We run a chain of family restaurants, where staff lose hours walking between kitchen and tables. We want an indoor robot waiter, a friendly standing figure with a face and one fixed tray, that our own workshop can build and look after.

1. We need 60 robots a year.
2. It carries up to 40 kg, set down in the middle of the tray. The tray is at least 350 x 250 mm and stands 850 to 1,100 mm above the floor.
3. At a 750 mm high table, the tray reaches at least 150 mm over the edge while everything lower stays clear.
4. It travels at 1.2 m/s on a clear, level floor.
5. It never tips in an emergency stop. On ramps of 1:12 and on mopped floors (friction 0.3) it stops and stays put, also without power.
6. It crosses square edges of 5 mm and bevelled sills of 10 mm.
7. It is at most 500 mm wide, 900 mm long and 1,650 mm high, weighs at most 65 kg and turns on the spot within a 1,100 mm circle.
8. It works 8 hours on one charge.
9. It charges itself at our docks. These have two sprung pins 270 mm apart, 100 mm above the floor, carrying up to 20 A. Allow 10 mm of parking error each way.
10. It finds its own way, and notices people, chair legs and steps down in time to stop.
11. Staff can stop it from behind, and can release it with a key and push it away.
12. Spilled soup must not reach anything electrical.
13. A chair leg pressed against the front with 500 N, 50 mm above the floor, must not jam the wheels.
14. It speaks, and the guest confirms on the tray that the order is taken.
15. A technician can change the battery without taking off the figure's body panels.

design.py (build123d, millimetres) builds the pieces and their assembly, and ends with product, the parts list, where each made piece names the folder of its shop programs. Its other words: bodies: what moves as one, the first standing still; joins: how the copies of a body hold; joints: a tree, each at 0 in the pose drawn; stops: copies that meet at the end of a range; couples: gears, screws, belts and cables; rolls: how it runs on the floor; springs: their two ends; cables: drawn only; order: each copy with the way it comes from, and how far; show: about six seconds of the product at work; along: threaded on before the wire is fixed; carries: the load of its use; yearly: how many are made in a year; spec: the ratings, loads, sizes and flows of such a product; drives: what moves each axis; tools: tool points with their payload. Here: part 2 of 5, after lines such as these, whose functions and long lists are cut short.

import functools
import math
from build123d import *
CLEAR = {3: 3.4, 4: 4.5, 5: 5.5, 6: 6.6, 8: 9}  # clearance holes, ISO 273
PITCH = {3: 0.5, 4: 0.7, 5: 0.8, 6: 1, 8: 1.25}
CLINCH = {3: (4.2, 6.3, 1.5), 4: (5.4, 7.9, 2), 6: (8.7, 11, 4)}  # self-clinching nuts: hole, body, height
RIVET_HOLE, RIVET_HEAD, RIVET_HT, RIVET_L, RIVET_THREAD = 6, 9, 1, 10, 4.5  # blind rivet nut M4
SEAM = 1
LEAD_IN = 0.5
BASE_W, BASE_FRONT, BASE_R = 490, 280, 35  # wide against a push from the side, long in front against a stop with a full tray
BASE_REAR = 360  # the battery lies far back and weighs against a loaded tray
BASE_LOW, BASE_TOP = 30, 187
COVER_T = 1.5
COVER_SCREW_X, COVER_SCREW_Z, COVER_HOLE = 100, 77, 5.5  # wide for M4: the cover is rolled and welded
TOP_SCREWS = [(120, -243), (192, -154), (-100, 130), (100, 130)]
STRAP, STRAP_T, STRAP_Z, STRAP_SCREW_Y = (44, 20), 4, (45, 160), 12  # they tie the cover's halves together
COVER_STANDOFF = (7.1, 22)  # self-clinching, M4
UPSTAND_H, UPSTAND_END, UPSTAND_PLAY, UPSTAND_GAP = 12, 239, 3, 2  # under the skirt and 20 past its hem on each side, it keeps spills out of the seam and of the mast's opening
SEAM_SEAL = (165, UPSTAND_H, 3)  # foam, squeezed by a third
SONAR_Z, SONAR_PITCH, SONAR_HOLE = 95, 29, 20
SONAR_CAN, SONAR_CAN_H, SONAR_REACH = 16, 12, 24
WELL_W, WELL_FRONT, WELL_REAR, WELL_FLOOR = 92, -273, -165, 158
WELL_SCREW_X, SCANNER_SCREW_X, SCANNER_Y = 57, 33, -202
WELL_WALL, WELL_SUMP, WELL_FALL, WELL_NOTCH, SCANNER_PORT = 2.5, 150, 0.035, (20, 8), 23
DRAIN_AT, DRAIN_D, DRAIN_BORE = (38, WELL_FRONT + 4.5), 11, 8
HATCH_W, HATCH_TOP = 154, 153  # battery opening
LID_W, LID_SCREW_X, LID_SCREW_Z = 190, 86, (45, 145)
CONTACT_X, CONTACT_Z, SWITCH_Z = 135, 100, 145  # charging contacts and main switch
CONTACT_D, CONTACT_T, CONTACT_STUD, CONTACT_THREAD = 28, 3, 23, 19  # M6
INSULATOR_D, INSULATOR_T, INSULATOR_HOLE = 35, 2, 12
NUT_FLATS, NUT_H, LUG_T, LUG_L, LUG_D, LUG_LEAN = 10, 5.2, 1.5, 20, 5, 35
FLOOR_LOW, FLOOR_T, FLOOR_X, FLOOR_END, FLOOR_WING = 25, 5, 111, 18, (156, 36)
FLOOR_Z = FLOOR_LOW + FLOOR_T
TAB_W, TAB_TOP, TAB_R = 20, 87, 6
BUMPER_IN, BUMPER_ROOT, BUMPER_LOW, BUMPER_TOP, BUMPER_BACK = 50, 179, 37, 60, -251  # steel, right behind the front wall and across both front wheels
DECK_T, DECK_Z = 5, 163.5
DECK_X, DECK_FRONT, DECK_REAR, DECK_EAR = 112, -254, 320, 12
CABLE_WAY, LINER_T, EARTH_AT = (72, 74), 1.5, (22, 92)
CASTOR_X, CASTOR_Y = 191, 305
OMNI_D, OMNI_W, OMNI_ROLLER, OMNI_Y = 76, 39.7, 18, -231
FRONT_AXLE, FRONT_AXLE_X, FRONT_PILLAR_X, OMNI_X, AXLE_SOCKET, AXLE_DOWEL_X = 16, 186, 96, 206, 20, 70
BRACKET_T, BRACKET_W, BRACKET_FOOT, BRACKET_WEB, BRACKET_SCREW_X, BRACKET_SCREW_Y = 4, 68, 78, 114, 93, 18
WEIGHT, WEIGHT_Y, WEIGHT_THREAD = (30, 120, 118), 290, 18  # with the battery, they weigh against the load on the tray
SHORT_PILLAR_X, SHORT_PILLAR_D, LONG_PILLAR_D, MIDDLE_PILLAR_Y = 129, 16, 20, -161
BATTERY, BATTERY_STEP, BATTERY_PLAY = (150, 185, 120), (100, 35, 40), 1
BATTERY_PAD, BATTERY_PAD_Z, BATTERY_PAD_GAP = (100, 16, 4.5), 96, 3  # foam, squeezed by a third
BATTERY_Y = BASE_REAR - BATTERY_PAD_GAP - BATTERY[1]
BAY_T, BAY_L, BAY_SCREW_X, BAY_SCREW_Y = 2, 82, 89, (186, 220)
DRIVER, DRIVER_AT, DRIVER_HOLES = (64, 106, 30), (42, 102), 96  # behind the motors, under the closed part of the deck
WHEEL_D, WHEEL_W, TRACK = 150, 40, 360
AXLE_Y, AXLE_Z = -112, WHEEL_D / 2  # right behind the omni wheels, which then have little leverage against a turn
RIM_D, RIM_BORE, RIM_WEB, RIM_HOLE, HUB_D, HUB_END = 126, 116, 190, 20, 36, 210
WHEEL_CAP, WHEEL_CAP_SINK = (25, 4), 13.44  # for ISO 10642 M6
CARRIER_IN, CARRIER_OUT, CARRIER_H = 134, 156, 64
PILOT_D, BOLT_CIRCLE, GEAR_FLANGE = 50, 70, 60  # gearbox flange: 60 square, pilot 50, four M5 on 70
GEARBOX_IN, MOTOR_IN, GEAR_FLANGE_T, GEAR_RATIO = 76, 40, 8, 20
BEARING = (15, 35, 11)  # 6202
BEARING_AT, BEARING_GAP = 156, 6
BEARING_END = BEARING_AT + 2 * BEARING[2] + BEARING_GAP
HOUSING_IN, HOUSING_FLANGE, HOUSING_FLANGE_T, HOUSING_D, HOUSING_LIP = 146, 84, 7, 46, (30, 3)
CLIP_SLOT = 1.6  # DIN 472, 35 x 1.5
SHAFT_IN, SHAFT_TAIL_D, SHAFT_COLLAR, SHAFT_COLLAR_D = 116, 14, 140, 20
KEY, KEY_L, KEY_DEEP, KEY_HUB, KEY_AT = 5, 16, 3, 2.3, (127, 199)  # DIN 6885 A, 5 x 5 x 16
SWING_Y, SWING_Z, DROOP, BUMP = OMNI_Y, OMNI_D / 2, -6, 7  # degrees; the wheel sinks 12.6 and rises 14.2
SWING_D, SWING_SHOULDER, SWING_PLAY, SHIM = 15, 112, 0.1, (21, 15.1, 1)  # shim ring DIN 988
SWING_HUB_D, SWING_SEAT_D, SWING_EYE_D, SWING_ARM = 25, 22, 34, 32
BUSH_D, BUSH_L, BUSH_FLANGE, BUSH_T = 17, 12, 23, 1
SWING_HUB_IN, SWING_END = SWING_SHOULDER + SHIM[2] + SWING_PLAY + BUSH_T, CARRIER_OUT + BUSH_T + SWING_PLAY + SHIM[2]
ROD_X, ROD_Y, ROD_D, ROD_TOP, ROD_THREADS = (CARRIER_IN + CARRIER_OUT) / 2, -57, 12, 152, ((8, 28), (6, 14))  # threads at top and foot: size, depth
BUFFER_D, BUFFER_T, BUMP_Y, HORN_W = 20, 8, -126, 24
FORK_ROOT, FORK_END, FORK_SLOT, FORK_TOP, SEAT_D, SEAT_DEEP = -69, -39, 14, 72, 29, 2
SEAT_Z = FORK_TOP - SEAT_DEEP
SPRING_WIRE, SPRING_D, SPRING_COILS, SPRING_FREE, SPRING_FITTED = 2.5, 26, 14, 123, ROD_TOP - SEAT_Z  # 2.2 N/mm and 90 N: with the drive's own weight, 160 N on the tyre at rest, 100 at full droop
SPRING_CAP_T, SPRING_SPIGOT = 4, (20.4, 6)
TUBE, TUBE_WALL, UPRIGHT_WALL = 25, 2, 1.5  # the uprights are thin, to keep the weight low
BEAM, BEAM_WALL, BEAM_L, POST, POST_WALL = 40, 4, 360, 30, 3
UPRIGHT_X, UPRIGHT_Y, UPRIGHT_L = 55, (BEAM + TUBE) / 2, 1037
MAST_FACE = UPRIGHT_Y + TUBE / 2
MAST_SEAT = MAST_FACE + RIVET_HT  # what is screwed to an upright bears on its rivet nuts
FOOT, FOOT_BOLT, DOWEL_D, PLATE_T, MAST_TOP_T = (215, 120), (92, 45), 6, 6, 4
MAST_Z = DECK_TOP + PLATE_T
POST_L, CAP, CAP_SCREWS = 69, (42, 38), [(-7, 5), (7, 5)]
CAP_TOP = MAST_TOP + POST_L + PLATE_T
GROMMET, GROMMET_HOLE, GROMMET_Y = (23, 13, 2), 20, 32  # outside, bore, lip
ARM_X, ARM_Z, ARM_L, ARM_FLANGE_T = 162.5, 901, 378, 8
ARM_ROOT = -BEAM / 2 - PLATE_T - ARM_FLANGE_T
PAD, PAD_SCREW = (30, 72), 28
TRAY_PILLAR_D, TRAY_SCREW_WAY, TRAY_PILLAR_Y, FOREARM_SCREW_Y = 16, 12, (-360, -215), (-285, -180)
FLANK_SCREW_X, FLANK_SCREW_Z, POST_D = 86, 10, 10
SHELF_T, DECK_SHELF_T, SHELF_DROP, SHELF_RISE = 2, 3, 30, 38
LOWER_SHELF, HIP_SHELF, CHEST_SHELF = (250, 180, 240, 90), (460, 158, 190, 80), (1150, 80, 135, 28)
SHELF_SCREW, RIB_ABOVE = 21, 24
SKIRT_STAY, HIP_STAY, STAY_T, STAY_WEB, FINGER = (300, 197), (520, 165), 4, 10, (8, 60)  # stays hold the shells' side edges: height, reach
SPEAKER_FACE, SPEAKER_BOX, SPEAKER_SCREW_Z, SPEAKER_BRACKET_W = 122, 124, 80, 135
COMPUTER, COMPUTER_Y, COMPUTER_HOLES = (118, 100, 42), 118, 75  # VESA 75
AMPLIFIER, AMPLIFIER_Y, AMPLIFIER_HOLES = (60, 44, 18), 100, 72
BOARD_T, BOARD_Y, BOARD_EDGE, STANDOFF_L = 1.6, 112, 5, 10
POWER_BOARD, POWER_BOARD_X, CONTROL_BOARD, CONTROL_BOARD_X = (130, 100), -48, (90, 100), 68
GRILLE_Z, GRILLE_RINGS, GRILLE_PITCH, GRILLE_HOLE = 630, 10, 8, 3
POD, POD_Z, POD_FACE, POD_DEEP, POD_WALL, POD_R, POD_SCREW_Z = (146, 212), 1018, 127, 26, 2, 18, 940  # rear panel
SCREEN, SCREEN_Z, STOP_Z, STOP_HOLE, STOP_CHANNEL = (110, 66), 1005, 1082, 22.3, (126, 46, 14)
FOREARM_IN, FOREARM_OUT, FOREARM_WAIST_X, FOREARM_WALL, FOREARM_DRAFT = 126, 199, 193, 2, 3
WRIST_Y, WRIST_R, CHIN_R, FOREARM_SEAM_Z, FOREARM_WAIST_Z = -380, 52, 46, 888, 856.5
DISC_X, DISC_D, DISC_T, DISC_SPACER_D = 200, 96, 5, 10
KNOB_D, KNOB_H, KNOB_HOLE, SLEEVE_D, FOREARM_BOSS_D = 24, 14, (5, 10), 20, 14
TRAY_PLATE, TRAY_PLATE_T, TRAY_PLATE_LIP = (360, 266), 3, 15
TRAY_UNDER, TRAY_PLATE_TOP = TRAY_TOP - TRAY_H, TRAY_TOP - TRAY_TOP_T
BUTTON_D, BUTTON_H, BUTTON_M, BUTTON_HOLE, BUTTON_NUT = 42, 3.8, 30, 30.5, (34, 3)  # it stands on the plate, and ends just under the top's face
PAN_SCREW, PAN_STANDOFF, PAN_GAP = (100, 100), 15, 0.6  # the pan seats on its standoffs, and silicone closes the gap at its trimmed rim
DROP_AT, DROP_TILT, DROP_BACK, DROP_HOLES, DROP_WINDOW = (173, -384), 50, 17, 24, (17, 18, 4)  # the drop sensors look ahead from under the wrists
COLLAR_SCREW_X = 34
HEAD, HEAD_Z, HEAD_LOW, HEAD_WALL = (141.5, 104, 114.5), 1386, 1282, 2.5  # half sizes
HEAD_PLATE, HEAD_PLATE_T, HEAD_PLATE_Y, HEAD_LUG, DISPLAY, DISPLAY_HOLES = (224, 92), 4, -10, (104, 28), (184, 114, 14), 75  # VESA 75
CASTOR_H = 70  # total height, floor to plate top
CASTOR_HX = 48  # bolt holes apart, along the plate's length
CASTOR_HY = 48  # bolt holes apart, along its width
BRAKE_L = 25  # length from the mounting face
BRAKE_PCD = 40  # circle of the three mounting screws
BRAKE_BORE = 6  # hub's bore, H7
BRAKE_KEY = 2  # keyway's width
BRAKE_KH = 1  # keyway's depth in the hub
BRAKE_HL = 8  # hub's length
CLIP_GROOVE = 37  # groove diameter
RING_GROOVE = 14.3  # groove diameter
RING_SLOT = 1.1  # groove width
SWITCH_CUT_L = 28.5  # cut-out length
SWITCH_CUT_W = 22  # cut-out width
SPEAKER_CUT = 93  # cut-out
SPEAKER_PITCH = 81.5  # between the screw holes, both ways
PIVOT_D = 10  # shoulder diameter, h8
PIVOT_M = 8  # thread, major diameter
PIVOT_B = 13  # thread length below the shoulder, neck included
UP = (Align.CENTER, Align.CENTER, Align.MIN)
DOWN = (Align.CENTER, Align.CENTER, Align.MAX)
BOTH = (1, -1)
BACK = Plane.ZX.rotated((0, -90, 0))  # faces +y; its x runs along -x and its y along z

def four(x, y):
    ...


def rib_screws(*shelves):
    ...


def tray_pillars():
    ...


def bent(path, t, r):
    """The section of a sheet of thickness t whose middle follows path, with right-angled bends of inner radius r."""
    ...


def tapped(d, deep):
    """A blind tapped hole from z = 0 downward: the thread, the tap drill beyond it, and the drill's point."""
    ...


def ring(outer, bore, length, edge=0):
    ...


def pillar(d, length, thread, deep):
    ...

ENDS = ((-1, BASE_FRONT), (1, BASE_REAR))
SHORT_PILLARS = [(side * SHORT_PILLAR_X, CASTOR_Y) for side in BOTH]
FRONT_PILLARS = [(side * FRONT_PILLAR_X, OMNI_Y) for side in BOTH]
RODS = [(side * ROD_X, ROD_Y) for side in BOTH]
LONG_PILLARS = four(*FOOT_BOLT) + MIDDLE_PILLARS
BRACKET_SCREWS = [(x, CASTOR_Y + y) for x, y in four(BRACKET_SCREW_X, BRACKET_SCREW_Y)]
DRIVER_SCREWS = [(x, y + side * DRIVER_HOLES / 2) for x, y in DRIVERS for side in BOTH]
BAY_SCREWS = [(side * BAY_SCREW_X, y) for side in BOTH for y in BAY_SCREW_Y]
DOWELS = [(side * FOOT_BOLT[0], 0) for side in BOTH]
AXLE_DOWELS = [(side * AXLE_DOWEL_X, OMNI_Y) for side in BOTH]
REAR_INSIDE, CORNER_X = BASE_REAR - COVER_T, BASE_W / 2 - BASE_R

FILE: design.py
def make_bottom_plate():
    """Two tabs are bent up behind and two bumpers in front; the cover is screwed to them. The scanner's drain passes between the bumpers."""
    nose = FLOOR_END - BASE_FRONT
    with BuildPart() as plate:
        with BuildSketch() as flat:
            with Locations((0, (BASE_REAR - BASE_FRONT) / 2)):
                Rectangle(2 * FLOOR_X, BASE_FRONT + BASE_REAR - 2 * FLOOR_END)
            with Locations((0, ROD_Y)):
                Rectangle(2 * FLOOR_WING[0], FLOOR_WING[1])
            with Locations((0, (nose + BUMPER_BACK) / 2)):
                Rectangle(2 * BUMPER_ROOT, BUMPER_BACK - nose)
            fillet(flat.vertices().filter_by(lambda v: nose + 1 < v.Y < 0), 8)
        extrude(amount=FLOOR_T)
        for (way, end), inner, outer, top in zip(ENDS, (BUMPER_IN, FLOOR_X - TAB_W), (BUMPER_ROOT, FLOOR_X), (BUMPER_LOW, TAB_TOP)):
            y = way * (end - COVER_T - FLOOR_T / 2)
            tab = bent([(way * (end - FLOOR_END), FLOOR_T / 2), (y, FLOOR_T / 2), (y, top - FLOOR_LOW)], FLOOR_T, TAB_R)
            for x in (inner, -outer):
                extrude(Plane.YZ.offset(x) * tab, amount=outer - inner, dir=(1, 0, 0))
        with BuildSketch(Plane((0, COVER_T - BASE_FRONT, -FLOOR_LOW), (1, 0, 0), (0, -1, 0))) as bumpers:
            Polygon((BUMPER_IN, BUMPER_LOW), (CORNER_X, BUMPER_LOW), (CORNER_X, BUMPER_TOP), (FLOOR_X, TAB_TOP), (FLOOR_X - TAB_W, TAB_TOP), (BUMPER_IN, BUMPER_TOP), align=None)
            fillet(bumpers.vertices().filter_by(lambda v: v.X > BUMPER_IN + 1 or v.Y > BUMPER_LOW + 1), 5)
            mirror(about=Plane.YZ)
        extrude(amount=-FLOOR_T)
        for d, places in ((5, BAY_SCREWS), (4, DRIVER_SCREWS), (CLEAR[6], BRACKET_SCREWS + RODS + FRONT_PILLARS), (CLEAR[8], LONG_PILLARS), (DOWEL_D - 0.02, AXLE_DOWELS)):
            with Locations(*places):
                Hole(d / 2)
        with BuildSketch(BACK):
            with Locations(*[(side * COVER_SCREW_X, COVER_SCREW_Z - FLOOR_LOW) for side in BOTH]):
                Circle(4 / 2)
        extrude(amount=BASE_REAR, both=True, mode=Mode.SUBTRACT)
    return plate.part


def make_castor_bracket():
    low, high = FLOOR_Z + BRACKET_T / 2, CASTOR_H + BRACKET_T / 2
    with BuildPart() as bracket:
        extrude(Plane.XZ * bent([(BRACKET_FOOT, low), (BRACKET_WEB, low), (BRACKET_WEB, high), (CASTOR_X + BRACKET_W / 2, high)], BRACKET_T, BRACKET_T), amount=BRACKET_W / 2, both=True)
        fillet(bracket.edges().filter_by(Axis.Z).group_by(Axis.X)[-1], 10)
        with Locations((SHORT_PILLAR_X, 0), *[(BRACKET_SCREW_X, side * BRACKET_SCREW_Y) for side in BOTH]):
            Hole(CLEAR[6] / 2)
        with Locations((CASTOR_X, 0)):
            with GridLocations(CASTOR_HX, CASTOR_HY, 2, 2):
                Hole(CLINCH[6][0] / 2)
    return bracket.part


def make_counterweight():
    """The screws of the castor bracket go into it from below."""
    with BuildPart() as weight:
        with Locations((0, WEIGHT_Y - CASTOR_Y)):
            Box(*WEIGHT, align=UP)
        with Locations(*[Plane((0, side * BRACKET_SCREW_Y, 0), z_dir=(0, 0, -1)) for side in BOTH]):
            add(tapped(6, WEIGHT_THREAD), mode=Mode.SUBTRACT)
    return weight.part


def make_front_axle():
    """The carriers swing on its journals. Each shoulder screw stands in a socket, which takes the bending off its thread."""
    with BuildPart() as axle:
        Cylinder((SWING_D - 0.04) / 2, 2 * FRONT_AXLE_X, rotation=(0, 90, 0))
        chamfer(axle.edges().filter_by(GeomType.CIRCLE), LEAD_IN)
        Box(2 * SWING_SHOULDER, FRONT_AXLE, FRONT_AXLE)
        with Locations(*[Plane((side * SWING_END, 0, 0), z_dir=(side, 0, 0)) for side in BOTH]):
            add(ring(FRONT_AXLE, RING_GROOVE, RING_SLOT), mode=Mode.SUBTRACT)
        for d, x in ((CLEAR[6], FRONT_PILLAR_X), (DOWEL_D + 0.1, AXLE_DOWEL_X)):
            with GridLocations(2 * x, 0, 2, 1):
                Hole(d / 2)
        with Locations(*[Plane((side * FRONT_AXLE_X, 0, 0), z_dir=(side, 0, 0)) for side in BOTH]):
            CounterSinkHole((PIVOT_D + 0.02) / 2, (PIVOT_D + 0.02) / 2 + LEAD_IN, AXLE_SOCKET, 90)
            with Locations((0, 0, -AXLE_SOCKET)):
                add(tapped(PIVOT_M, PIVOT_B + 2), mode=Mode.SUBTRACT)
    return axle.part


def make_front_pillar():
    return pillar(SHORT_PILLAR_D, DECK_Z - FLOOR_Z - FRONT_AXLE, 6, 16)


def make_short_pillar():
    return pillar(SHORT_PILLAR_D, DECK_Z - CASTOR_H - BRACKET_T, 6, 15)


def make_long_pillar():
    return pillar(LONG_PILLAR_D, DECK_Z - FLOOR_Z, 8, 18)


def make_deck():
    with BuildPart() as deck:
        with BuildSketch() as flat:
            with Locations((0, (DECK_FRONT + DECK_REAR) / 2)):
                Rectangle(2 * DECK_X, DECK_REAR - DECK_FRONT)
            with Locations((0, DECK_FRONT)):  # over the carriers, inside the tyres
                Rectangle(2 * CARRIER_OUT, BUMP_Y + BUFFER_D - DECK_FRONT, align=(Align.CENTER, Align.MIN))
            with Locations((0, TOP_SCREWS[1][1] - 2)):  # ears over the front part of the tyres, for the cover
                Rectangle(2 * (TOP_SCREWS[1][0] + DECK_EAR), 2 * DECK_EAR)
            with Locations((0, DECK_REAR)):  # over the castors
                Rectangle(2 * (SHORT_PILLAR_X + DECK_EAR), 5 * DECK_EAR, align=(Align.CENTER, Align.MAX))
            with Locations((0, WELL_REAR + 10)):  # room for the scanner's well
                Rectangle(WELL_W + 46, BASE_FRONT, align=(Align.CENTER, Align.MAX), mode=Mode.SUBTRACT)
            Rectangle(*CABLE_WAY, mode=Mode.SUBTRACT)
            fillet(flat.vertices(), 8)
        extrude(amount=DECK_T)
        for d, places in ((CLEAR[6], SHORT_PILLARS + FRONT_PILLARS), (CLEAR[8], LONG_PILLARS), (DOWEL_D - 0.02, DOWELS), (COVER_STANDOFF[0], TOP_SCREWS), (4, [EARTH_AT])):
            with Locations(*places):
                Hole(d / 2)
    return deck.part


def make_cable_liner():
    """Keeps the harness off the cut edges of deck and mast foot."""
    with BuildPart() as liner:
        with BuildSketch():
            RectangleRounded(CABLE_WAY[0] + 4, CABLE_WAY[1] + 4, 10)
        extrude(amount=2)
        with BuildSketch():
            RectangleRounded(CABLE_WAY[0] - 1, CABLE_WAY[1] - 1, 7.5)
        extrude(amount=-PLATE_T - DECK_T - 1)
        with BuildSketch():
            RectangleRounded(CABLE_WAY[0] - 1 - 2 * LINER_T, CABLE_WAY[1] - 1 - 2 * LINER_T, 7.5 - LINER_T)
        extrude(amount=20, both=True, mode=Mode.SUBTRACT)
    return liner.part


def make_battery_bay():
    t = BAY_T
    x, high, stop = BATTERY[0] / 2 + BATTERY_PLAY + t / 2, BATTERY[2] + BATTERY_PLAY + t / 2, BATTERY_Y - t / 2
    with BuildPart() as bay:
        extrude(Plane.XZ.offset(-BATTERY_Y - 4) * bent([(-BAY_SCREW_X - 9, t / 2), (-x, t / 2), (-x, high), (x, high), (x, t / 2), (BAY_SCREW_X + 9, t / 2)], t, t), amount=BAY_L, dir=(0, 1, 0))
        extrude(Plane.YZ * bent([(BATTERY_Y + 4, high), (stop, high), (stop, high - 20)], t, t), amount=60, both=True)  # the lid's pad presses the pack against this stop
        with Locations(*BAY_SCREWS):
            Hole(CLEAR[5] / 2)
    return bay.part


# Base cover: a front half of aluminium, which keeps the nose light, and a rear half of steel; each slides off with the mast in place
STRAP_SCREWS = [(side, z) for side in BOTH for z in STRAP_Z]
LID_SCREWS = [(side * LID_SCREW_X, z) for side in BOTH for z in LID_SCREW_Z]
WELL_SCREWS = [(side * WELL_SCREW_X, SCANNER_Y) for side in BOTH]
SCANNER_SCREWS = [(side * SCANNER_SCREW_X, SCANNER_Y) for side in BOTH]
MAST_WAY = (UPRIGHT_X + TUBE / 2 + UPSTAND_PLAY, MAST_FACE + UPSTAND_PLAY)  # half sizes; the tops pass over the mast's foot


def cover_wall(end):
    """One half of the base's wall, toward +y, with a pair of ultrasonic openings in each corner."""
    spread = math.asin(SONAR_PITCH / 2 / BASE_R)
    with BuildPart() as wall:
        with BuildSketch(Plane.XY.offset(BASE_LOW)):
            RectangleRounded(BASE_W, 2 * end, BASE_R)
            RectangleRounded(BASE_W - 2 * COVER_T, 2 * end - 2 * COVER_T, BASE_R - COVER_T, mode=Mode.SUBTRACT)
            split(bisect_by=BACK.offset(SEAM / 2), keep=Keep.TOP)
        extrude(amount=BASE_TOP - COVER_T - BASE_LOW)
        for side in BOTH:
            for a in (math.pi / 4 - spread, math.pi / 4 + spread):
                with Locations(Plane((side * CORNER_X, end - BASE_R, SONAR_Z), (0, 0, 1), (side * math.cos(a), math.sin(a), 0)).offset(BASE_R - 1.5)):
                    Cone(SONAR_HOLE / 2 - 0.7, SONAR_HOLE / 2 + 0.5, 8, mode=Mode.SUBTRACT)  # cut flat and then rolled, it narrows inward
        with BuildSketch(BACK):
            with Locations(*[(side * COVER_SCREW_X, COVER_SCREW_Z) for side in BOTH]):
                Circle(COVER_HOLE / 2)
        extrude(amount=end, mode=Mode.SUBTRACT)
    return wall.part


def make_front_wall():
    with BuildPart() as wall:
        add(cover_wall(BASE_FRONT))
        with BuildSketch(BACK):
            with Locations(*[(side * SONAR_PITCH / 2, SONAR_Z) for side in BOTH]):
                Circle(SONAR_HOLE / 2)
        extrude(amount=BASE_FRONT, mode=Mode.SUBTRACT)
        with BuildSketch(Plane.YZ):
            with Locations(*[(STRAP_SCREW_Y, z) for z in STRAP_Z]):
                Circle(COVER_HOLE / 2)
        extrude(amount=BASE_W, both=True, mode=Mode.SUBTRACT)
    return wall.part


def make_rear_wall():
    with BuildPart() as wall:
        add(cover_wall(BASE_REAR))
        with BuildSketch(BACK):
            RectangleRounded(HATCH_W, 2 * HATCH_TOP, 3)
            with Locations(*LID_SCREWS):
                Circle(CLINCH[4][0] / 2)
            with Locations(*[(side * CONTACT_X, CONTACT_Z) for side in BOTH]):
                Circle(INSULATOR_HOLE / 2)
            with Locations((-CONTACT_X, SWITCH_Z)):
                Rectangle(SWITCH_CUT_L, SWITCH_CUT_W)
        extrude(amount=BASE_REAR, mode=Mode.SUBTRACT)
    return wall.part


def cover_top(way, end):
    with BuildPart() as top:
        with BuildSketch():
            RectangleRounded(BASE_W, 2 * end, BASE_R)
            RectangleRounded(2 * MAST_WAY[0] - 1, 2 * MAST_WAY[1] - 1, 2, mode=Mode.SUBTRACT)
            split(bisect_by=BACK.offset(way * SEAM / 2), keep=Keep.TOP if way > 0 else Keep.BOTTOM)
        extrude(amount=COVER_T)
        with Locations(*[(x, y) for x, y in TOP_SCREWS if y * way > 0]):
            Hole(COVER_HOLE / 2)
    return top.part


def make_front_top():
    with BuildPart() as top:
        add(cover_top(*ENDS[0]))
        with BuildSketch():
            with Locations((0, (WELL_FRONT + WELL_REAR) / 2)):
                RectangleRounded(WELL_W, WELL_REAR - WELL_FRONT, 1)
        extrude(amount=COVER_T, mode=Mode.SUBTRACT)
        with Locations(*WELL_SCREWS):
            Hole(CLEAR[3] / 2)
    return top.part


def make_rear_top():
    return cover_top(*ENDS[1])


def upstand():
    """Welded watertight onto a top, along the seam and round the mast, toward +y. The brims of both squeeze the seals between them."""
    x, y, brim = MAST_WAY[0] + COVER_T / 2, MAST_WAY[1] + COVER_T / 2, (UPSTAND_GAP + COVER_T) / 2
    with BuildPart() as strip:
        extrude(bent([(-UPSTAND_END, brim), (-x, brim), (-x, y), (x, y), (x, brim), (UPSTAND_END, brim)], COVER_T, COVER_T), amount=UPSTAND_H, dir=(0, 0, 1))
    return strip.part


def make_front_upstand():
    return upstand()


def make_rear_upstand():
    return upstand()


def make_cover_strap():
    return flat_plate(STRAP, 5, STRAP_T, ((4, [(STRAP_SCREW_Y, 0)]),))


def make_scanner_well():
    """A closed tub, bedded in silicone under the top. Its floor falls to a pipe, which lets a spill out under the base."""
    top, long, middle, t = BASE_TOP - COVER_T, WELL_REAR - WELL_FRONT, (WELL_FRONT + WELL_REAR) / 2, WELL_WALL
    floor = Plane((*DRAIN_AT, WELL_SUMP), z_dir=(WELL_FALL, -WELL_FALL, 1))
    feet, ears = [(x, y, WELL_FLOOR) for x, y in SCANNER_SCREWS], [(x, y, top) for x, y in WELL_SCREWS]
    with BuildPart() as room:
        with Locations((0, middle, top)):
            Box(WELL_W, long, top, align=DOWN)
        split(bisect_by=floor, keep=Keep.TOP)
        with Locations(*feet):  # two rails keep the scanner out of the wet
            Box(10, 50, top, align=DOWN, mode=Mode.SUBTRACT)
    with BuildPart() as well:
        with BuildSketch(Plane.XY.offset(top)):
            with Locations((0, middle)):
                RectangleRounded(WELL_W + 2 * t, long + 2 * t, t)
        extrude(amount=-top)
        split(bisect_by=floor.offset(-t), keep=Keep.TOP)
        with BuildSketch(Plane.XY.offset(top)):  # flange
            with Locations((0, middle + 2)):
                RectangleRounded(2 * WELL_SCREW_X + 16, long + 11, 4)
        extrude(amount=-3)
        with Locations(*feet, *ears):
            Cylinder(4.5, 11, align=DOWN)
        with Locations((*DRAIN_AT, BASE_LOW + 1)):
            Cylinder(DRAIN_D / 2, WELL_SUMP - BASE_LOW - 2, align=UP)
            Cylinder(DRAIN_BORE / 2, WELL_FLOOR - BASE_LOW, align=UP, mode=Mode.SUBTRACT)
        add(room.part, mode=Mode.SUBTRACT)
        with Locations(*feet, *ears):
            Cylinder(2, 8, align=DOWN, mode=Mode.SUBTRACT)  # blind, for M3 heat-set inserts
        with Locations((0, WELL_REAR, top)):  # the scanner's leads leave at the rim, sealed in the same silicone
            Box(WELL_NOTCH[0], 24, WELL_NOTCH[1], align=DOWN, mode=Mode.SUBTRACT)
    return well.part


def make_battery_lid():
    low, high = BASE_LOW + 2, HATCH_TOP + 6
    with BuildPart() as lid:
        with BuildSketch():
            with Locations((0, (low + high) / 2)):
                RectangleRounded(LID_W, high - low, 6)
        extrude(amount=COVER_T)
        with Locations(*LID_SCREWS):
            Hole(CLEAR[4] / 2)
    return lid.part


def make_contact_insulator():
    with BuildPart() as bush:
        Cylinder(INSULATOR_D / 2, INSULATOR_T, align=UP)
        Cylinder(INSULATOR_HOLE / 2 - 0.15, COVER_T - 0.1, align=DOWN)
        Hole(6.2 / 2)
    return bush.part


def make_charging_contact():
    """One nut on its stud holds it in the wall; a second clamps the lead's lug against the first, metal on metal."""
    with BuildPart() as contact:
        Cylinder(CONTACT_D / 2, CONTACT_T, align=UP)
        chamfer(contact.edges().group_by(Axis.Z)[-1], 1)
        Cylinder(6 / 2, CONTACT_STUD, align=DOWN)
        chamfer(contact.edges().group_by(Axis.Z)[0], 0.8)
    return contact.part


def make_front_sonar_holder():
    with BuildPart() as holder:
        with BuildSketch():
            SlotCenterToCenter(SONAR_PITCH, SONAR_HOLE + 6)
        extrude(amount=SONAR_CAN_H)
        with GridLocations(SONAR_PITCH, 0, 2, 1):
            Hole((SONAR_CAN + 0.4) / 2)
    return holder.part


def make_corner_sonar_holder():
    """z runs outward from the middle of the corner's radius."""
    with BuildPart() as holder:
        with Locations((0, 0, SONAR_REACH - SONAR_CAN_H)):
            Box(SONAR_PITCH + SONAR_HOLE + 3, SONAR_HOLE + 4, BASE_R, align=UP)
        Cylinder(BASE_R - COVER_T - 0.1, 2 * SONAR_HOLE, rotation=(90, 0, 0), mode=Mode.INTERSECT)
        with GridLocations(SONAR_PITCH, 0, 2, 1):
            Hole((SONAR_CAN + 0.4) / 2)
    return holder.part


# Drive module: z runs along the axle, y to the rear
GEAR_SCREWS = four(BOLT_CIRCLE / 8 ** 0.5, BOLT_CIRCLE / 8 ** 0.5)
KEY_FLOORS = (SHAFT_TAIL_D / 2 - KEY_DEEP, BEARING[0] / 2 - KEY_DEEP)


def landing(angle, z, y):
    """The point at y of that face of the carrier which lies level, at the height z, when it has swung so far; about the axle."""
    a = math.radians(angle)
    return y - AXLE_Y, SWING_Z - AXLE_Z + (z - SWING_Z - (y - SWING_Y) * math.sin(a)) / math.cos(a)


SWING_AT = (SWING_Y - AXLE_Y, SWING_Z - AXLE_Z)


def carrier_outline():
    """From the side, about the axle. Its horn meets the upper buffer, and its tail the lower."""
    h, back, tail, fork, r = CARRIER_H / 2, DECK_Z - BUFFER_T, FLOOR_Z + BUFFER_T, FORK_TOP - AXLE_Z, SWING_EYE_D / 2
    eye, ahead = Vector(SWING_AT), Vector(-h, SWING_ARM / 2 - h)
    across = (ahead - eye).normalized().rotate(Axis.Z, 90) * r
    horn = [landing(BUMP, back, AXLE_Y + side * HORN_W / 2) for side in (-1, 1)]
    with BuildSketch() as outline:
        with BuildLine():
            FilletPolyline(eye + across, (-h, SWING_ARM - h), (-h, h), *horn, (HORN_W / 2, h), (h, h), (h, fork), (FORK_END - AXLE_Y, fork), landing(DROOP, tail, FORK_END), landing(DROOP, tail, AXLE_Y + h),
                           (h, -h), (-h, -h), eye - across, radius=[10, 10, 3, 3, 8, 3, 8, 2, 2, 8, 3, 10])
            ThreePointArc(eye - across, eye + across.rotate(Axis.Z, 90), eye + across)
        make_face()
    return outline.sketch


def make_carrier():
    """Drawn as it stands, about the axle; alike from both sides, it serves left and right."""
    half = (CARRIER_OUT - CARRIER_IN) / 2
    with BuildPart() as carrier:
        extrude(Plane.YZ * carrier_outline(), amount=half, both=True)
        with BuildSketch(Plane.YZ):
            Circle(PILOT_D / 2)
            with Locations(SWING_AT):
                Circle(SWING_SEAT_D / 2)
            with Locations(*GEAR_SCREWS):
                Circle(5 / 2)
        extrude(amount=half, both=True, mode=Mode.SUBTRACT)
        chamfer(carrier.edges().filter_by(GeomType.CIRCLE).filter_by(lambda e: e.is_closed and e.radius > 5), LEAD_IN)
        with Locations((0, ROD_Y - AXLE_Y, SEAT_Z - AXLE_Z)):  # the spring's seat
            Cylinder(SEAT_D / 2, 5 * SEAT_DEEP, align=UP, mode=Mode.SUBTRACT)
        with BuildSketch():  # the tail is forked round the guide rod
            with Locations((0, FORK_END - AXLE_Y)):
                SlotOverall(2 * (FORK_END - FORK_ROOT), FORK_SLOT, rotation=90)
        extrude(amount=-CARRIER_H, mode=Mode.SUBTRACT)
    return carrier.part


def make_pivot_hub():
    """Pressed into the carrier up to its shoulder; it sets the two bushes far apart."""
    with BuildPart() as hub:
        Cylinder(SWING_HUB_D / 2, CARRIER_IN - SWING_HUB_IN, align=DOWN)
        Cylinder((SWING_SEAT_D + 0.05) / 2, CARRIER_OUT - CARRIER_IN, align=UP)
        Hole(BUSH_D / 2)
        chamfer(hub.edges().group_by(Axis.Z)[0] + hub.edges().group_by(Axis.Z)[-1], LEAD_IN)
    return hub.part


def make_guide_rod():
    with BuildPart() as rod:
        Cylinder(ROD_D / 2, ROD_TOP - FLOOR_Z, align=UP)
        chamfer(rod.edges().filter_by(GeomType.CIRCLE), LEAD_IN)
        for end, size in zip((Pos(0, 0, ROD_TOP - FLOOR_Z), Rot(180, 0, 0)), ROD_THREADS):
            with Locations(end):
                add(tapped(*size), mode=Mode.SUBTRACT)
    return rod.part


def make_spring_cap():
    """With the carrier at full droop its screw bites before the spring is touched, and then draws it down. The deck carries no spring."""
    d, deep = SPRING_SPIGOT
    with BuildPart() as cap:
        Cylinder(SPRING_D / 2, SPRING_CAP_T, align=UP)
        Cylinder(d / 2, deep, align=DOWN)
        Cylinder((ROD_D + 0.1) / 2, deep, align=DOWN, mode=Mode.SUBTRACT)
        chamfer(cap.edges().group_by(Axis.Z)[0], LEAD_IN)
        Hole(CLEAR[8] / 2)
    return cap.part


def make_buffer():
    return ring(BUFFER_D, ROD_D + 0.2, BUFFER_T)


def make_suspension_spring():
    return ring(SPRING_D, SPRING_D - 2 * SPRING_WIRE, SPRING_FITTED)


def make_bearing_housing():
    with BuildPart() as housing:
        with Locations((0, 0, HOUSING_IN)):
            Cylinder((PILOT_D - 0.04) / 2, CARRIER_OUT - HOUSING_IN, align=UP)
        with Locations((0, 0, CARRIER_OUT)):
            Cylinder(HOUSING_FLANGE / 2, HOUSING_FLANGE_T, align=UP)
            Cylinder(HOUSING_D / 2, BEARING_END + HOUSING_LIP[1] - CARRIER_OUT, align=UP)
        with Locations((0, 0, BEARING_END)):
            Cylinder(BEARING[1] / 2, BEARING_END, align=DOWN, mode=Mode.SUBTRACT)  # seat for two 6202 bearings, H7
            Hole(HOUSING_LIP[0] / 2, 10)
        chamfer(housing.edges().group_by(Axis.Z)[0], LEAD_IN)
        with Locations((0, 0, BEARING_AT)):
            Cylinder(CLIP_GROOVE / 2, CLIP_SLOT, align=DOWN, mode=Mode.SUBTRACT)
        with Locations(*GEAR_SCREWS):
            Hole(CLEAR[5] / 2, HUB_END)
    return housing.part


def make_wheel_shaft():
    hub = BEARING_END + 0.5
    with BuildPart() as shaft:
        for d, start, end in ((SHAFT_TAIL_D - 0.02, SHAFT_IN, SHAFT_COLLAR), (SHAFT_COLLAR_D, SHAFT_COLLAR, BEARING_AT), (BEARING[0] + 0.01, BEARING_AT, hub), (BEARING[0] - 0.03, hub, HUB_END - 1)):
            with Locations((0, 0, start)):
                Cylinder(d / 2, end - start, align=UP)
        chamfer(shaft.edges().group_by(Axis.Z)[0] + shaft.edges().group_by(Axis.Z)[-1], LEAD_IN)
        with Locations((0, 0, HUB_END - 1)):
            add(tapped(6, 13), mode=Mode.SUBTRACT)
        for z, floor in zip(KEY_AT, KEY_FLOORS):
            with BuildSketch(Plane.YZ.offset(floor)):
                with Locations((0, z)):
                    SlotOverall(KEY_L, KEY, rotation=90)
            extrude(amount=KEY, mode=Mode.SUBTRACT)
    return shaft.part


def make_inner_spacer():
    return ring(SHAFT_COLLAR_D, BEARING[0] + 0.25, BEARING_GAP, 0.3)


def make_outer_spacer():
    return ring(BEARING[1] - 0.2, HOUSING_LIP[0], BEARING_GAP, 0.3)


def make_wheel_cap():
    with BuildPart() as cap:
        add(ring(WHEEL_CAP[0], CLEAR[6], WHEEL_CAP[1], LEAD_IN))
        with Locations((0, 0, WHEEL_CAP[1])):
            CounterSinkHole(CLEAR[6] / 2, WHEEL_CAP_SINK / 2, counter_sink_angle=90)
    return cap.part


def make_wheel_rim():
    inner = (TRACK - WHEEL_W) / 2
    with BuildPart() as rim:
        with Locations((0, 0, inner)):
            Cylinder((RIM_D - 0.1) / 2, WHEEL_W, align=UP)
            chamfer(rim.edges().filter_by(GeomType.CIRCLE), 1)
            Cylinder(HUB_D / 2, HUB_END - inner, align=UP)
            Cylinder(RIM_BORE / 2, RIM_WEB - inner, align=UP, mode=Mode.SUBTRACT)
        Hole(BEARING[0] / 2, HUB_END)
        chamfer(rim.edges().group_by(Axis.Z)[-1].sort_by(SortBy.RADIUS)[-1], 1)
        Box(BEARING[0] / 2 + KEY_HUB, KEY, 2 * HUB_END, align=(Align.MIN, Align.CENTER, Align.CENTER), mode=Mode.SUBTRACT)
        with Locations(*GEAR_SCREWS):  # the housing's screws are reached through these
            Hole(RIM_HOLE / 2, HUB_END)
    return rim.part


# Mast and arm frames
UPRIGHT_HOLES = [shelf[0] - SHELF_SCREW for shelf in (LOWER_SHELF, HIP_SHELF, CHEST_SHELF)] + [GRILLE_Z + side * SPEAKER_SCREW_Z for side in BOTH]


def square_tube(size, length, wall=TUBE_WALL):
    with BuildPart() as tube:
        with BuildSketch():
            RectangleRounded(size, size, 1.5 * wall)
            RectangleRounded(size - 2 * wall, size - 2 * wall, wall / 2, mode=Mode.SUBTRACT)
        extrude(amount=length)
    return tube.part


def wall_holes(size, way, places):
    """Planes in one wall of an upright tube: way is the wall's normal, places are (across, along)."""
    return [Plane(Vector(way) * size / 2 + Vector(-way[1], way[0], 0) * across + Vector(0, 0, along), z_dir=way) for across, along in places]


def flat_plate(size, corner, t, holes):
    with BuildPart() as plate:
        with BuildSketch():
            RectangleRounded(*size, corner)
        extrude(amount=t)
        for d, places in holes:
            with Locations(*places):
                Hole(d / 2)
    return plate.part


def make_mast_foot():
    with BuildPart() as foot:
        add(flat_plate(FOOT, 10, PLATE_T, ((CLEAR[8], four(*FOOT_BOLT)), (DOWEL_D + 0.3, DOWELS))))
        with BuildSketch():
            RectangleRounded(*CABLE_WAY, 8)
        extrude(amount=PLATE_T, mode=Mode.SUBTRACT)
    return foot.part


def make_upright():
    with BuildPart() as tube:
        add(square_tube(TUBE, UPRIGHT_L, UPRIGHT_WALL))
        with Locations(*wall_holes(TUBE, (0, 1, 0), [(0, z - MAST_Z) for z in UPRIGHT_HOLES])):
            Hole(RIVET_HOLE / 2, 2 * UPRIGHT_WALL)
    return tube.part


def make_beam():
    with BuildPart() as tube:
        add(square_tube(BEAM, BEAM_L, BEAM_WALL))
        with Locations(*wall_holes(BEAM, (0, 1, 0), [(across, BEAM_L / 2 + along) for across, along in four(FLANK_SCREW_Z, FLANK_SCREW_X)])):
            Hole(4 / 2, BEAM_WALL + 1)
    return tube.part


def make_arm_pad():
    return flat_plate(PAD, 3, PLATE_T, ((6, [(0, side * PAD_SCREW) for side in BOTH]),))


def make_arm_flange():
    return flat_plate(PAD, 3, ARM_FLANGE_T, ((CLEAR[6], [(0, side * PAD_SCREW) for side in BOTH]),))


def make_mast_top():
    holes = ((4, [(side * COLLAR_SCREW_X, 0) for side in BOTH]), (GROMMET_HOLE, [(0, GROMMET_Y)]), (6, [(0, 0)]))  # collar screws, head cables, vent of the post
    return flat_plate((2 * UPRIGHT_X + TUBE + 4, 2 * MAST_FACE + 6), 6, MAST_TOP_T, holes)


def make_neck_post():
    return square_tube(POST, POST_L, POST_WALL)


def make_neck_cap():
    return flat_plate(CAP, 5, PLATE_T, ((4, CAP_SCREWS),))


def stay(size):
    """Welded to the sides of two uprights; front and rear shell slide onto its finger."""
    root, x = UPRIGHT_X + TUBE / 2, size[1]
    with BuildPart() as plate:
        with BuildSketch() as flat:
            Polygon((root, -MAST_FACE), (x - 16, -8), (x, -8), (x, 8), (x - 16, 8), (root, MAST_FACE), align=None)
            Polygon((root + STAY_WEB, 1.5 * STAY_WEB - MAST_FACE), (x - 16 - STAY_WEB, 0), (root + STAY_WEB, MAST_FACE - 1.5 * STAY_WEB), align=None, mode=Mode.SUBTRACT)
            fillet(flat.vertices().filter_by(lambda v: root + 1 < v.X < x - 17), 3)
            with Locations((x, 0)):
                SlotOverall(FINGER[1], FINGER[0], rotation=90)
        extrude(amount=STAY_T)
    return plate.part


def make_skirt_stay():
    return stay(SKIRT_STAY)


def make_hip_stay():
    return stay(HIP_STAY)

PANEL_POST_L = POD_FACE - POD_WALL - MAST_FACE


def post(length):
    with BuildPart() as part:
        Cylinder(POST_D / 2, length, align=UP)
        chamfer(part.edges().filter_by(GeomType.CIRCLE), LEAD_IN)
        with Locations((0, 0, length)):
            add(tapped(4, 10), mode=Mode.SUBTRACT)
    return part.part


def make_panel_post():
    return post(PANEL_POST_L)


def make_stop_post():
    return post(PANEL_POST_L - SHELF_T)


def make_stop_channel():
    """Behind the rear panel: it takes a blow on the stop button to the posts."""
    t, (length, width, deep) = SHELF_T, STOP_CHANNEL
    y = (width - t) / 2
    with BuildPart() as channel:
        extrude(Plane.YZ * bent([(-y, -deep), (-y, -t / 2), (y, -t / 2), (y, -deep)], t, t), amount=length / 2, both=True)
        Hole(STOP_HOLE / 2)
        with GridLocations(2 * UPRIGHT_X, 0, 2, 1):
            Hole(CLEAR[4] / 2)
    return channel.part


def make_arm_tube():
    """z runs forward from the flange, y upward. The wrist's rivet nut has a hole on either side, so that one tube serves both arms."""
    with BuildPart() as tube:
        add(square_tube(TUBE, ARM_L))
        with Locations(*wall_holes(0, (0, 1, 0), [(0, ARM_ROOT - y) for y in TRAY_PILLAR_Y])):
            Hole(CLEAR[6] / 2, TUBE)
        with Locations(*wall_holes(TUBE, (0, -1, 0), [(0, ARM_ROOT - y) for y in TRAY_PILLAR_Y])):
            Hole(TRAY_SCREW_WAY / 2, 2 * TUBE_WALL)  # the screw's head passes, and bears inside the upper wall
        with Locations(*wall_holes(TUBE, (0, -1, 0), [(0, ARM_ROOT - y) for y in FOREARM_SCREW_Y])):
            Hole(RIVET_HOLE / 2, 2 * TUBE_WALL)
        with Locations(*wall_holes(0, (1, 0, 0), [(0, ARM_ROOT - WRIST_Y)])):
            Hole(RIVET_HOLE / 2, TUBE)
    return tube.part


def make_tray_pillar():
    return pillar(TRAY_PILLAR_D, TRAY_PLATE_TOP - TRAY_PLATE_T - ARM_Z - TUBE / 2, 6, 17)


def make_forearm_sleeve():
    return ring(SLEEVE_D, TRAY_PILLAR_D + 1, WRIST_R - TUBE / 2 - FOREARM_WALL - 0.1)


FOREARM_BOSS_L, WRIST_SPACER_L = ARM_Z - TUBE / 2 - RIVET_HT - FOREARM_WAIST_Z - FOREARM_WALL, DISC_X - ARM_X - TUBE / 2 - RIVET_HT


def make_forearm_boss():
    return ring(FOREARM_BOSS_D, CLEAR[4], FOREARM_BOSS_L)


def make_wrist_spacer():
    return ring(DISC_SPACER_D, CLEAR[4], WRIST_SPACER_L, 0.3)


def make_tray_plate():
    t, y = TRAY_PLATE_T, (TRAY_PLATE[1] - TRAY_PLATE_T) / 2
    with BuildPart() as plate:
        extrude(Plane.YZ * bent([(-y, -TRAY_PLATE_LIP), (-y, -t / 2), (y, -t / 2), (y, -TRAY_PLATE_LIP)], t, t), amount=TRAY_PLATE[0] / 2, both=True)
        with Locations(*tray_pillars()):
            Hole(6 / 2)  # for M6 clinch studs
        with Locations(*four(*PAN_SCREW)):
            Hole(CLINCH[3][0] / 2)
        Hole(BUTTON_HOLE / 2)
    return plate.part


def board_holes(size, x=0, y=0):
    return [(x + i, y + j) for i, j in four(size[0] / 2 - BOARD_EDGE, size[1] / 2 - BOARD_EDGE)]


BOARD_SCREWS = board_holes(POWER_BOARD, POWER_BOARD_X, BOARD_Y) + board_holes(CONTROL_BOARD, CONTROL_BOARD_X, BOARD_Y)
COMPUTER_SCREWS = [(x, COMPUTER_Y + y) for x, y in four(COMPUTER_HOLES / 2, COMPUTER_HOLES / 2)]
AMPLIFIER_SCREWS = [(side * AMPLIFIER_HOLES / 2, AMPLIFIER_Y) for side in BOTH]


def shelf(size, t, d=0, places=()):
    """A Z of sheet toward +y: one flange is screwed to the uprights, the other carries a rib."""
    top, reach, width, _ = size
    with BuildPart() as part:
        extrude(Plane.YZ * bent([(MAST_SEAT + t / 2, top - SHELF_DROP), (MAST_SEAT + t / 2, top - t / 2), (reach - t / 2, top - t / 2), (reach - t / 2, top + SHELF_RISE)], t, t), amount=width / 2, both=True)
        with BuildSketch(BACK):
            with Locations(*[(side * UPRIGHT_X, top - SHELF_SCREW) for side in BOTH]):
                Circle(CLEAR[4] / 2)
            with Locations(*rib_screws(size)):
                Circle(CLINCH[4][0] / 2)
        extrude(amount=reach, mode=Mode.SUBTRACT)
        with BuildSketch(BACK):  # the harness is tied to these
            with Locations((0, top - SHELF_SCREW)):
                with GridLocations(20, 0, 4, 1):
                    Circle(5 / 2)
        extrude(amount=MAST_SEAT + t, mode=Mode.SUBTRACT)
        if places:
            with Locations(*places):
                Hole(d / 2, top)
    return part.part


def make_computer_deck():
    return shelf(LOWER_SHELF, DECK_SHELF_T, CLEAR[4], COMPUTER_SCREWS)


def make_board_deck():
    return shelf(LOWER_SHELF, DECK_SHELF_T, CLINCH[3][0], BOARD_SCREWS)


def make_hip_shelf():
    return shelf(HIP_SHELF, SHELF_T, CLINCH[3][0], AMPLIFIER_SCREWS)


def make_chest_shelf():
    return shelf(CHEST_SHELF, SHELF_T)


def make_speaker_bracket():
    t, z, end = SHELF_T, (SPEAKER_BOX - SHELF_T) / 2, SPEAKER_SCREW_Z + 9
    near, far = MAST_SEAT + t / 2, SPEAKER_FACE - t / 2
    with BuildPart() as bracket:
        extrude(Plane.YZ * bent([(near, -end), (near, -z), (far, -z), (far, z), (near, z), (near, end)], t, t), amount=SPEAKER_BRACKET_W / 2, both=True)
        with BuildSketch(BACK):
            Circle(SPEAKER_CUT / 2)
            with GridLocations(SPEAKER_PITCH, SPEAKER_PITCH, 2, 2):
                Circle(CLINCH[4][0] / 2)
            with Locations(*four(UPRIGHT_X, SPEAKER_SCREW_Z)):
                Circle(CLEAR[4] / 2)
        extrude(amount=SPEAKER_FACE, mode=Mode.SUBTRACT)
    return bracket.part


def make_head_plate():
    t, low = HEAD_PLATE_T, CAP_TOP - HEAD_Z + HEAD_PLATE_T / 2
    with BuildPart() as plate:
        extrude(Plane.YZ * bent([(CAP[1] / 2 - 4, low), (HEAD_PLATE_Y - t / 2, low), (HEAD_PLATE_Y - t / 2, 0)], t, t), amount=CAP[0] / 2, both=True)
        with BuildSketch(BACK.offset(HEAD_PLATE_Y)):
            RectangleRounded(*HEAD_PLATE, 12)
        extrude(amount=-t)
        with BuildSketch(BACK.offset(HEAD_PLATE_Y)):
            with GridLocations(DISPLAY_HOLES, DISPLAY_HOLES, 2, 2):
                Circle(CLEAR[4] / 2)
            with Locations(*four(*HEAD_LUG)):
                Circle(CLEAR[3] / 2)
            RectangleRounded(40, 24, 8)  # the display's lead
        extrude(amount=-t, mode=Mode.SUBTRACT)
        with Locations(*CAP_SCREWS):
            Hole(CLEAR[4] / 2)
    return plate.part


def make_power_board():
    return flat_plate(POWER_BOARD, 3, BOARD_T, ((3.2, board_holes(POWER_BOARD)),))


def make_control_board():
    return flat_plate(CONTROL_BOARD, 3, BOARD_T, ((3.2, board_holes(CONTROL_BOARD)),))


# Bought parts
@functools.cache
def screw(standard, d, length):
    """ISO 4762 cap screw or ISO 7380 button head screw; the head bears on z = 0."""
    with BuildPart() as part:
        if standard == 4762:
            head, high, key = {3: 5.5, 4: 7, 5: 8.5, 6: 10, 8: 13}[d], d, {3: 2.5, 4: 3, 5: 4, 6: 5, 8: 6}[d]
            Cylinder(head / 2, high, align=UP)
            chamfer(part.edges().group_by(Axis.Z)[-1], 0.1 * d)
        else:
            head, high, key = {3: 5.7, 4: 7.6, 5: 9.5, 6: 10.5, 8: 14}[d], 0.55 * d, {3: 2, 4: 2.5, 5: 3, 6: 4, 8: 5}[d]
            with BuildSketch(Plane.XZ):
                with BuildLine():
                    Polyline((0.62 * key, high), (0, high), (0, 0), (head / 2, 0), (head / 2, 0.15 * high))
                    RadiusArc((head / 2, 0.15 * high), (0.62 * key, high), -0.7 * head)
                make_face()
            revolve(axis=Axis.Z)
        Cylinder(d / 2, length, align=DOWN)
        chamfer(part.edges().group_by(Axis.Z)[0], 0.1 * d)
        with BuildSketch(Plane.XY.offset(high)):
            RegularPolygon(key / 2, 6, major_radius=False)
        extrude(amount=-0.55 * high, mode=Mode.SUBTRACT)
    return part.part


@functools.cache
def clinch_nut(d):
    hole, body, high = CLINCH[d]
    with BuildPart() as nut:
        Cylinder(body / 2, high, align=UP)
        Cylinder(hole / 2, 0.9, align=DOWN)
        Hole(d / 2)
    return nut.part


def make_contact_nut():
    """ISO 4032 M6."""
    with BuildPart() as nut:
        Cylinder(0.58 * NUT_FLATS, NUT_H, align=UP)
        chamfer(nut.edges().filter_by(GeomType.CIRCLE), 0.7)
        with BuildSketch():
            RegularPolygon(NUT_FLATS / 2, 6, major_radius=False)
        extrude(amount=NUT_H, mode=Mode.INTERSECT)
        Hole(6 / 2)
    return nut.part


def make_contact_lug():
    """Its palm lies on z = 0; the lead leaves along +y."""
    with BuildPart() as lug:
        with BuildSketch():
            Circle(NUT_FLATS / 2 + 0.5)
            Rectangle(LUG_D - 1, LUG_L - 6, align=(Align.CENTER, Align.MIN))
            Circle(6.4 / 2, mode=Mode.SUBTRACT)
        extrude(amount=LUG_T)
        with Locations(Plane((0, LUG_L, LUG_D / 2 - 0.2), z_dir=(0, 1, 0))):
            Cylinder(LUG_D / 2, 10, align=DOWN)
            Cylinder(LUG_D / 2 - 0.7, 5, align=DOWN, mode=Mode.SUBTRACT)
    return lug.part


def make_pivot_bush():
    """The flange bears on z = 0."""
    with BuildPart() as bush:
        Cylinder(BUSH_D / 2, BUSH_L - BUSH_T, align=DOWN)
        chamfer(bush.edges().group_by(Axis.Z)[0], 0.3)
        Cylinder(BUSH_FLANGE / 2, BUSH_T, align=UP)
        Hole(SWING_D / 2)
        fillet(bush.edges().group_by(Axis.Z)[-1].sort_by(SortBy.RADIUS)[0], 0.9 * BUSH_T)
    return bush.part


def sunk_screw(length):
    """ISO 10642 M6; the top of its head lies on z = 0."""
    with BuildPart() as part:
        Cone(3, WHEEL_CAP_SINK / 2, WHEEL_CAP_SINK / 2 - 3, align=DOWN)
        Cylinder(3, length, align=DOWN)
        chamfer(part.edges().group_by(Axis.Z)[0], 0.6)
        with BuildSketch():
            RegularPolygon(2, 6, major_radius=False)
        extrude(amount=-2.2, mode=Mode.SUBTRACT)
    return part.part


@functools.cache
def rivet_nut(wall):
    """As set in a tube's wall; its head bears on z = 0."""
    with BuildPart() as nut:
        Cylinder(RIVET_HEAD / 2, RIVET_HT, align=UP)
        Cylinder(RIVET_HOLE / 2, RIVET_L, align=DOWN)
        with Locations((0, 0, -wall)):
            Cylinder(4, 1.2, align=DOWN)  # the folded collar
        Hole(4 / 2)
        with Locations((0, 0, RIVET_THREAD - RIVET_L)):
            Cylinder(4.7 / 2, RIVET_L, align=UP, mode=Mode.SUBTRACT)
    return nut.part


def insert(d, length):
    with BuildPart() as part:
        Cylinder((d + 1) / 2, length, align=DOWN)
        Hole(d / 2)
    return part.part


def pin(d, length):
    with BuildPart() as part:
        Cylinder(d / 2, length, align=UP)
        chamfer(part.edges().group_by(Axis.Z)[-1], 0.1 * d)
    return part.part


def stud(d, length):
    with BuildPart() as part:
        Cylinder(d / 2, length, align=DOWN)
        chamfer(part.edges().group_by(Axis.Z)[0], 0.12 * d)
    return part.part


def make_grommet():
    outer, bore, lip = GROMMET
    with BuildPart() as grommet:
        Cylinder(outer / 2, MAST_TOP_T + 2 * lip)
        fillet(grommet.edges().filter_by(GeomType.CIRCLE), 0.75 * lip)
        Cylinder(outer, MAST_TOP_T, mode=Mode.SUBTRACT)
        Cylinder(GROMMET_HOLE / 2, MAST_TOP_T)
        Hole(bore / 2)
    return grommet.part


STANDOFF = {4: (7, 8)}  # across flats, length of stud and of bore


@functools.cache
def standoff(d, length):
    flats, stud = STANDOFF[d]
    with BuildPart() as part:
        Cylinder(0.59 * flats, length, align=UP)
        chamfer(part.edges().filter_by(GeomType.CIRCLE), 0.08 * flats)
        with BuildSketch():
            RegularPolygon(flats / 2, 6, major_radius=False, rotation=30)
        extrude(amount=length, mode=Mode.INTERSECT)
        with Locations((0, 0, length)):
            Cylinder(d / 2, stud, align=DOWN, mode=Mode.SUBTRACT)
        Cylinder(d / 2 - 0.65 * PITCH[d], 1.5 * PITCH[d], align=DOWN)  # undercut
        with Locations((0, 0, -1.5 * PITCH[d])):
            Cylinder(d / 2, stud - 1.5 * PITCH[d], align=DOWN)
        chamfer(part.edges().group_by(Axis.Z)[0], 0.6 * PITCH[d])
    return part.part


def make_key():
    with BuildPart() as key:
        with BuildSketch():
            SlotOverall(KEY_L, KEY)
        extrude(amount=KEY)
        chamfer(key.faces().sort_by(Axis.Z)[0].edges() + key.faces().sort_by(Axis.Z)[-1].edges(), 0.3)
    return key.part


def make_tyre():
    with BuildPart() as tyre:
        Cylinder(WHEEL_D / 2, WHEEL_W)
        fillet(tyre.edges().filter_by(GeomType.CIRCLE), 5)
        Hole(RIM_D / 2)
    return tyre.part


def make_omni_wheel():
    r, half = OMNI_D / 2, 12.3
    seat, end = r - OMNI_ROLLER / 2, math.sqrt(r * r - half * half)
    with BuildPart() as roller:
        with BuildSketch():
            with BuildLine():
                Polyline((end, half), (seat + 2, half), (seat + 2, half + 1), (seat, half + 1), (seat, -half - 1), (seat + 2, -half - 1), (seat + 2, -half), (end, -half))
                ThreePointArc((end, -half), (r, 0), (end, half))
            make_face()
        revolve(axis=Axis((seat, 0, 0), (0, 1, 0)))
    with BuildPart() as wheel:
        Cylinder(r - 3, 30)
        Cylinder(10, OMNI_W)
        with Locations(*[Pos(0, 0, (OMNI_ROLLER / 2 + 1) * (-1) ** k) * Rot(0, 0, 36 * k) for k in range(10)]):
            with Locations((seat, 0)):
                Cylinder(OMNI_ROLLER / 2 + 0.5, 2 * half + 0.8, rotation=(90, 0, 0), mode=Mode.SUBTRACT)
            add(roller.part)
        Hole((PIVOT_D + 0.06) / 2)
    return wheel.part


SUN, PLANET_CARRIER = (100, 110), (111, 115)  # along the axle, in the gearbox
BRAKE_SCREWS = [(BRAKE_PCD / 2 * math.cos(a), -BRAKE_PCD / 2 * math.sin(a)) for a in map(math.radians, (90, 210, 330))]
ENCODER_AT = MOTOR_IN - BRAKE_L + 0.8


def make_gearbox_case():
    with BuildPart() as case:
        with BuildSketch(Plane.XY.offset(CARRIER_IN)):
            RectangleRounded(GEAR_FLANGE, GEAR_FLANGE, 5)
        extrude(amount=-GEAR_FLANGE_T)
        with Locations(*GEAR_SCREWS):
            Hole(CLEAR[5] / 2, CARRIER_IN)
        with Locations((0, 0, GEARBOX_IN)):
            Cylinder(28, CARRIER_IN - GEARBOX_IN, align=UP)
            Cylinder((PILOT_D - 0.04) / 2, CARRIER_IN + 3 - GEARBOX_IN, align=UP)
        for d, start, end in ((8.1, GEARBOX_IN, SUN[0]), (44.6, SUN[0] - 0.3, PLANET_CARRIER[1] + 0.3), (25.1, PLANET_CARRIER[1], SHAFT_COLLAR)):
            with Locations((0, 0, start)):
                Cylinder(d / 2, end - start, align=UP, mode=Mode.SUBTRACT)
    return case.part


def make_gearbox_output():
    with BuildPart() as output:
        with Locations((0, 0, PLANET_CARRIER[1])):
            Cylinder(12.5, SHAFT_COLLAR - 2 - PLANET_CARRIER[1], align=UP)
            Cylinder(SHAFT_TAIL_D / 2, 30, align=UP, mode=Mode.SUBTRACT)
            Box(SHAFT_TAIL_D / 2 + KEY_HUB, KEY, 30, align=(Align.MIN, Align.CENTER, Align.MIN), mode=Mode.SUBTRACT)
            Cylinder(22, PLANET_CARRIER[1] - PLANET_CARRIER[0], align=DOWN)
        with Locations((0, 0, PLANET_CARRIER[0])):
            with PolarLocations(14, 3):
                Cylinder(7.5, PLANET_CARRIER[0] - SUN[0], align=DOWN)  # planets
    return output.part


def make_motor_stator():
    with BuildPart() as case:
        with Locations((0, 0, MOTOR_IN)):
            Cylinder(GEAR_FLANGE / 2, GEARBOX_IN - MOTOR_IN, align=UP)
            chamfer(case.edges().filter_by(GeomType.CIRCLE), 1)
            with Locations((0, GEAR_FLANGE / 2, 18)):
                Box(24, 12, 18)  # sockets for phases and Hall sensors
            Hole(6.1 / 2, 10)
            with Locations(*BRAKE_SCREWS):
                Hole(3 / 2, 8)
        with Locations((0, 0, MOTOR_IN + 9)):
            Cylinder(15.4, 20, align=UP, mode=Mode.SUBTRACT)
            Cylinder(8.1 / 2, 30, align=UP, mode=Mode.SUBTRACT)
    return case.part


def make_motor_rotor():
    with BuildPart() as rotor:
        for d, start, end in ((BRAKE_BORE, ENCODER_AT - 8, MOTOR_IN + 10), (30, MOTOR_IN + 9.3, MOTOR_IN + 28.7), (8, MOTOR_IN + 20, SUN[0]), (12, *SUN)):
            with Locations((0, 0, start)):
                Cylinder(d / 2, end - start, align=UP)
        with Locations((0, 0, MOTOR_IN - 0.5)):
            Box(BRAKE_KEY, BRAKE_BORE / 2 + BRAKE_KH - 0.2, BRAKE_HL - 0.5, align=(Align.CENTER, Align.MAX, Align.MAX))  # key for the brake's hub
    return rotor.part


def make_encoder_body():
    with BuildPart() as body:
        Cylinder(14, 10, align=DOWN)
        with Locations((0, 14, -6)):
            Box(12, 12, 6)
        Cylinder(5.5, 8.5, align=DOWN, mode=Mode.SUBTRACT)
        with Locations((0, 0, -3)):
            Cylinder(10.5, 5.5, align=DOWN, mode=Mode.SUBTRACT)
    return body.part


def make_encoder_disc():
    with BuildPart() as disc:
        with Locations((0, 0, -1)):
            Cylinder(5, 7, align=DOWN)
        with Locations((0, 0, -5)):
            Cylinder(10, 1, align=DOWN)
        Hole(BRAKE_BORE / 2)
    return disc.part


def make_battery():
    with BuildPart() as pack:
        Box(*BATTERY, align=(Align.CENTER, Align.MIN, Align.MIN))
        fillet(pack.edges(), 4)
        with Locations((0, BATTERY[1] - BATTERY_STEP[1] / 2, BATTERY[2] - BATTERY_STEP[2])):
            Box(*BATTERY_STEP, align=UP, mode=Mode.SUBTRACT)
            Box(84, 16, 6, align=UP)  # keyed sockets for load, charge and gauge, right behind the lid
        with Locations((0, BATTERY[1], 40)):
            Box(80, 30, 22, mode=Mode.SUBTRACT)  # grip
    return pack.part


def make_battery_pad():
    with BuildPart() as pad:
        Box(*BATTERY_PAD, align=DOWN)
    return pad.part


def make_seam_seal():
    with BuildPart() as strip:
        Box(*SEAM_SEAL, align=DOWN)
    return strip.part


def make_motor_driver():
    with BuildPart() as driver:
        Box(DRIVER[0], DRIVER[1], 3, align=UP)
        Box(DRIVER[0], DRIVER[1] - 24, DRIVER[2], align=UP)
        with Locations((0, 10, DRIVER[2])):
            with GridLocations(8, 0, 7, 1):
                Box(4, 50, 8, mode=Mode.SUBTRACT)  # fins
        with Locations((0, -31, DRIVER[2])):
            Box(56, 12, 8, align=UP)  # plug-in terminals
        with GridLocations(0, DRIVER_HOLES, 1, 2):
            Hole(CLEAR[4] / 2)
    return driver.part


def make_drop_sensor():
    with BuildPart() as sensor:
        Box(DROP_HOLES + 8, 12, 3, align=UP)
        Box(15, 12, 14, align=UP)
        with GridLocations(5.5, 0, 2, 1):
            Cylinder(2.25, 2, align=DOWN)  # lenses
        with GridLocations(DROP_HOLES, 0, 2, 1):
            Hole(CLEAR[3] / 2)
    return sensor.part


def make_sonar():
    with BuildPart() as module:
        Box(SONAR_PITCH + SONAR_CAN + 3, 20, BOARD_T, align=DOWN)
        with GridLocations(SONAR_PITCH, 0, 2, 1):
            Cylinder(SONAR_CAN / 2, SONAR_CAN_H, align=UP)
        with Locations((0, 5, 0)):
            Box(12, 6, 7, align=DOWN)  # socket
    return module.part


def make_scanner():
    with BuildPart() as scanner:
        with BuildSketch():
            RectangleRounded(2 * SCANNER_SCREW_X + 12, 50, 4)
        extrude(amount=4)
        with BuildSketch():
            RectangleRounded(50, 50, 5)
        extrude(amount=32)
        with Locations((0, 0, 32)):
            Cone(22, 20, 22, align=UP)  # the beam leaves 45 above the foot
        fillet(scanner.edges().group_by(Axis.Z)[-1], 3)
        with GridLocations(2 * SCANNER_SCREW_X, 0, 2, 1):
            Hole(CLEAR[3] / 2)
    return scanner.part
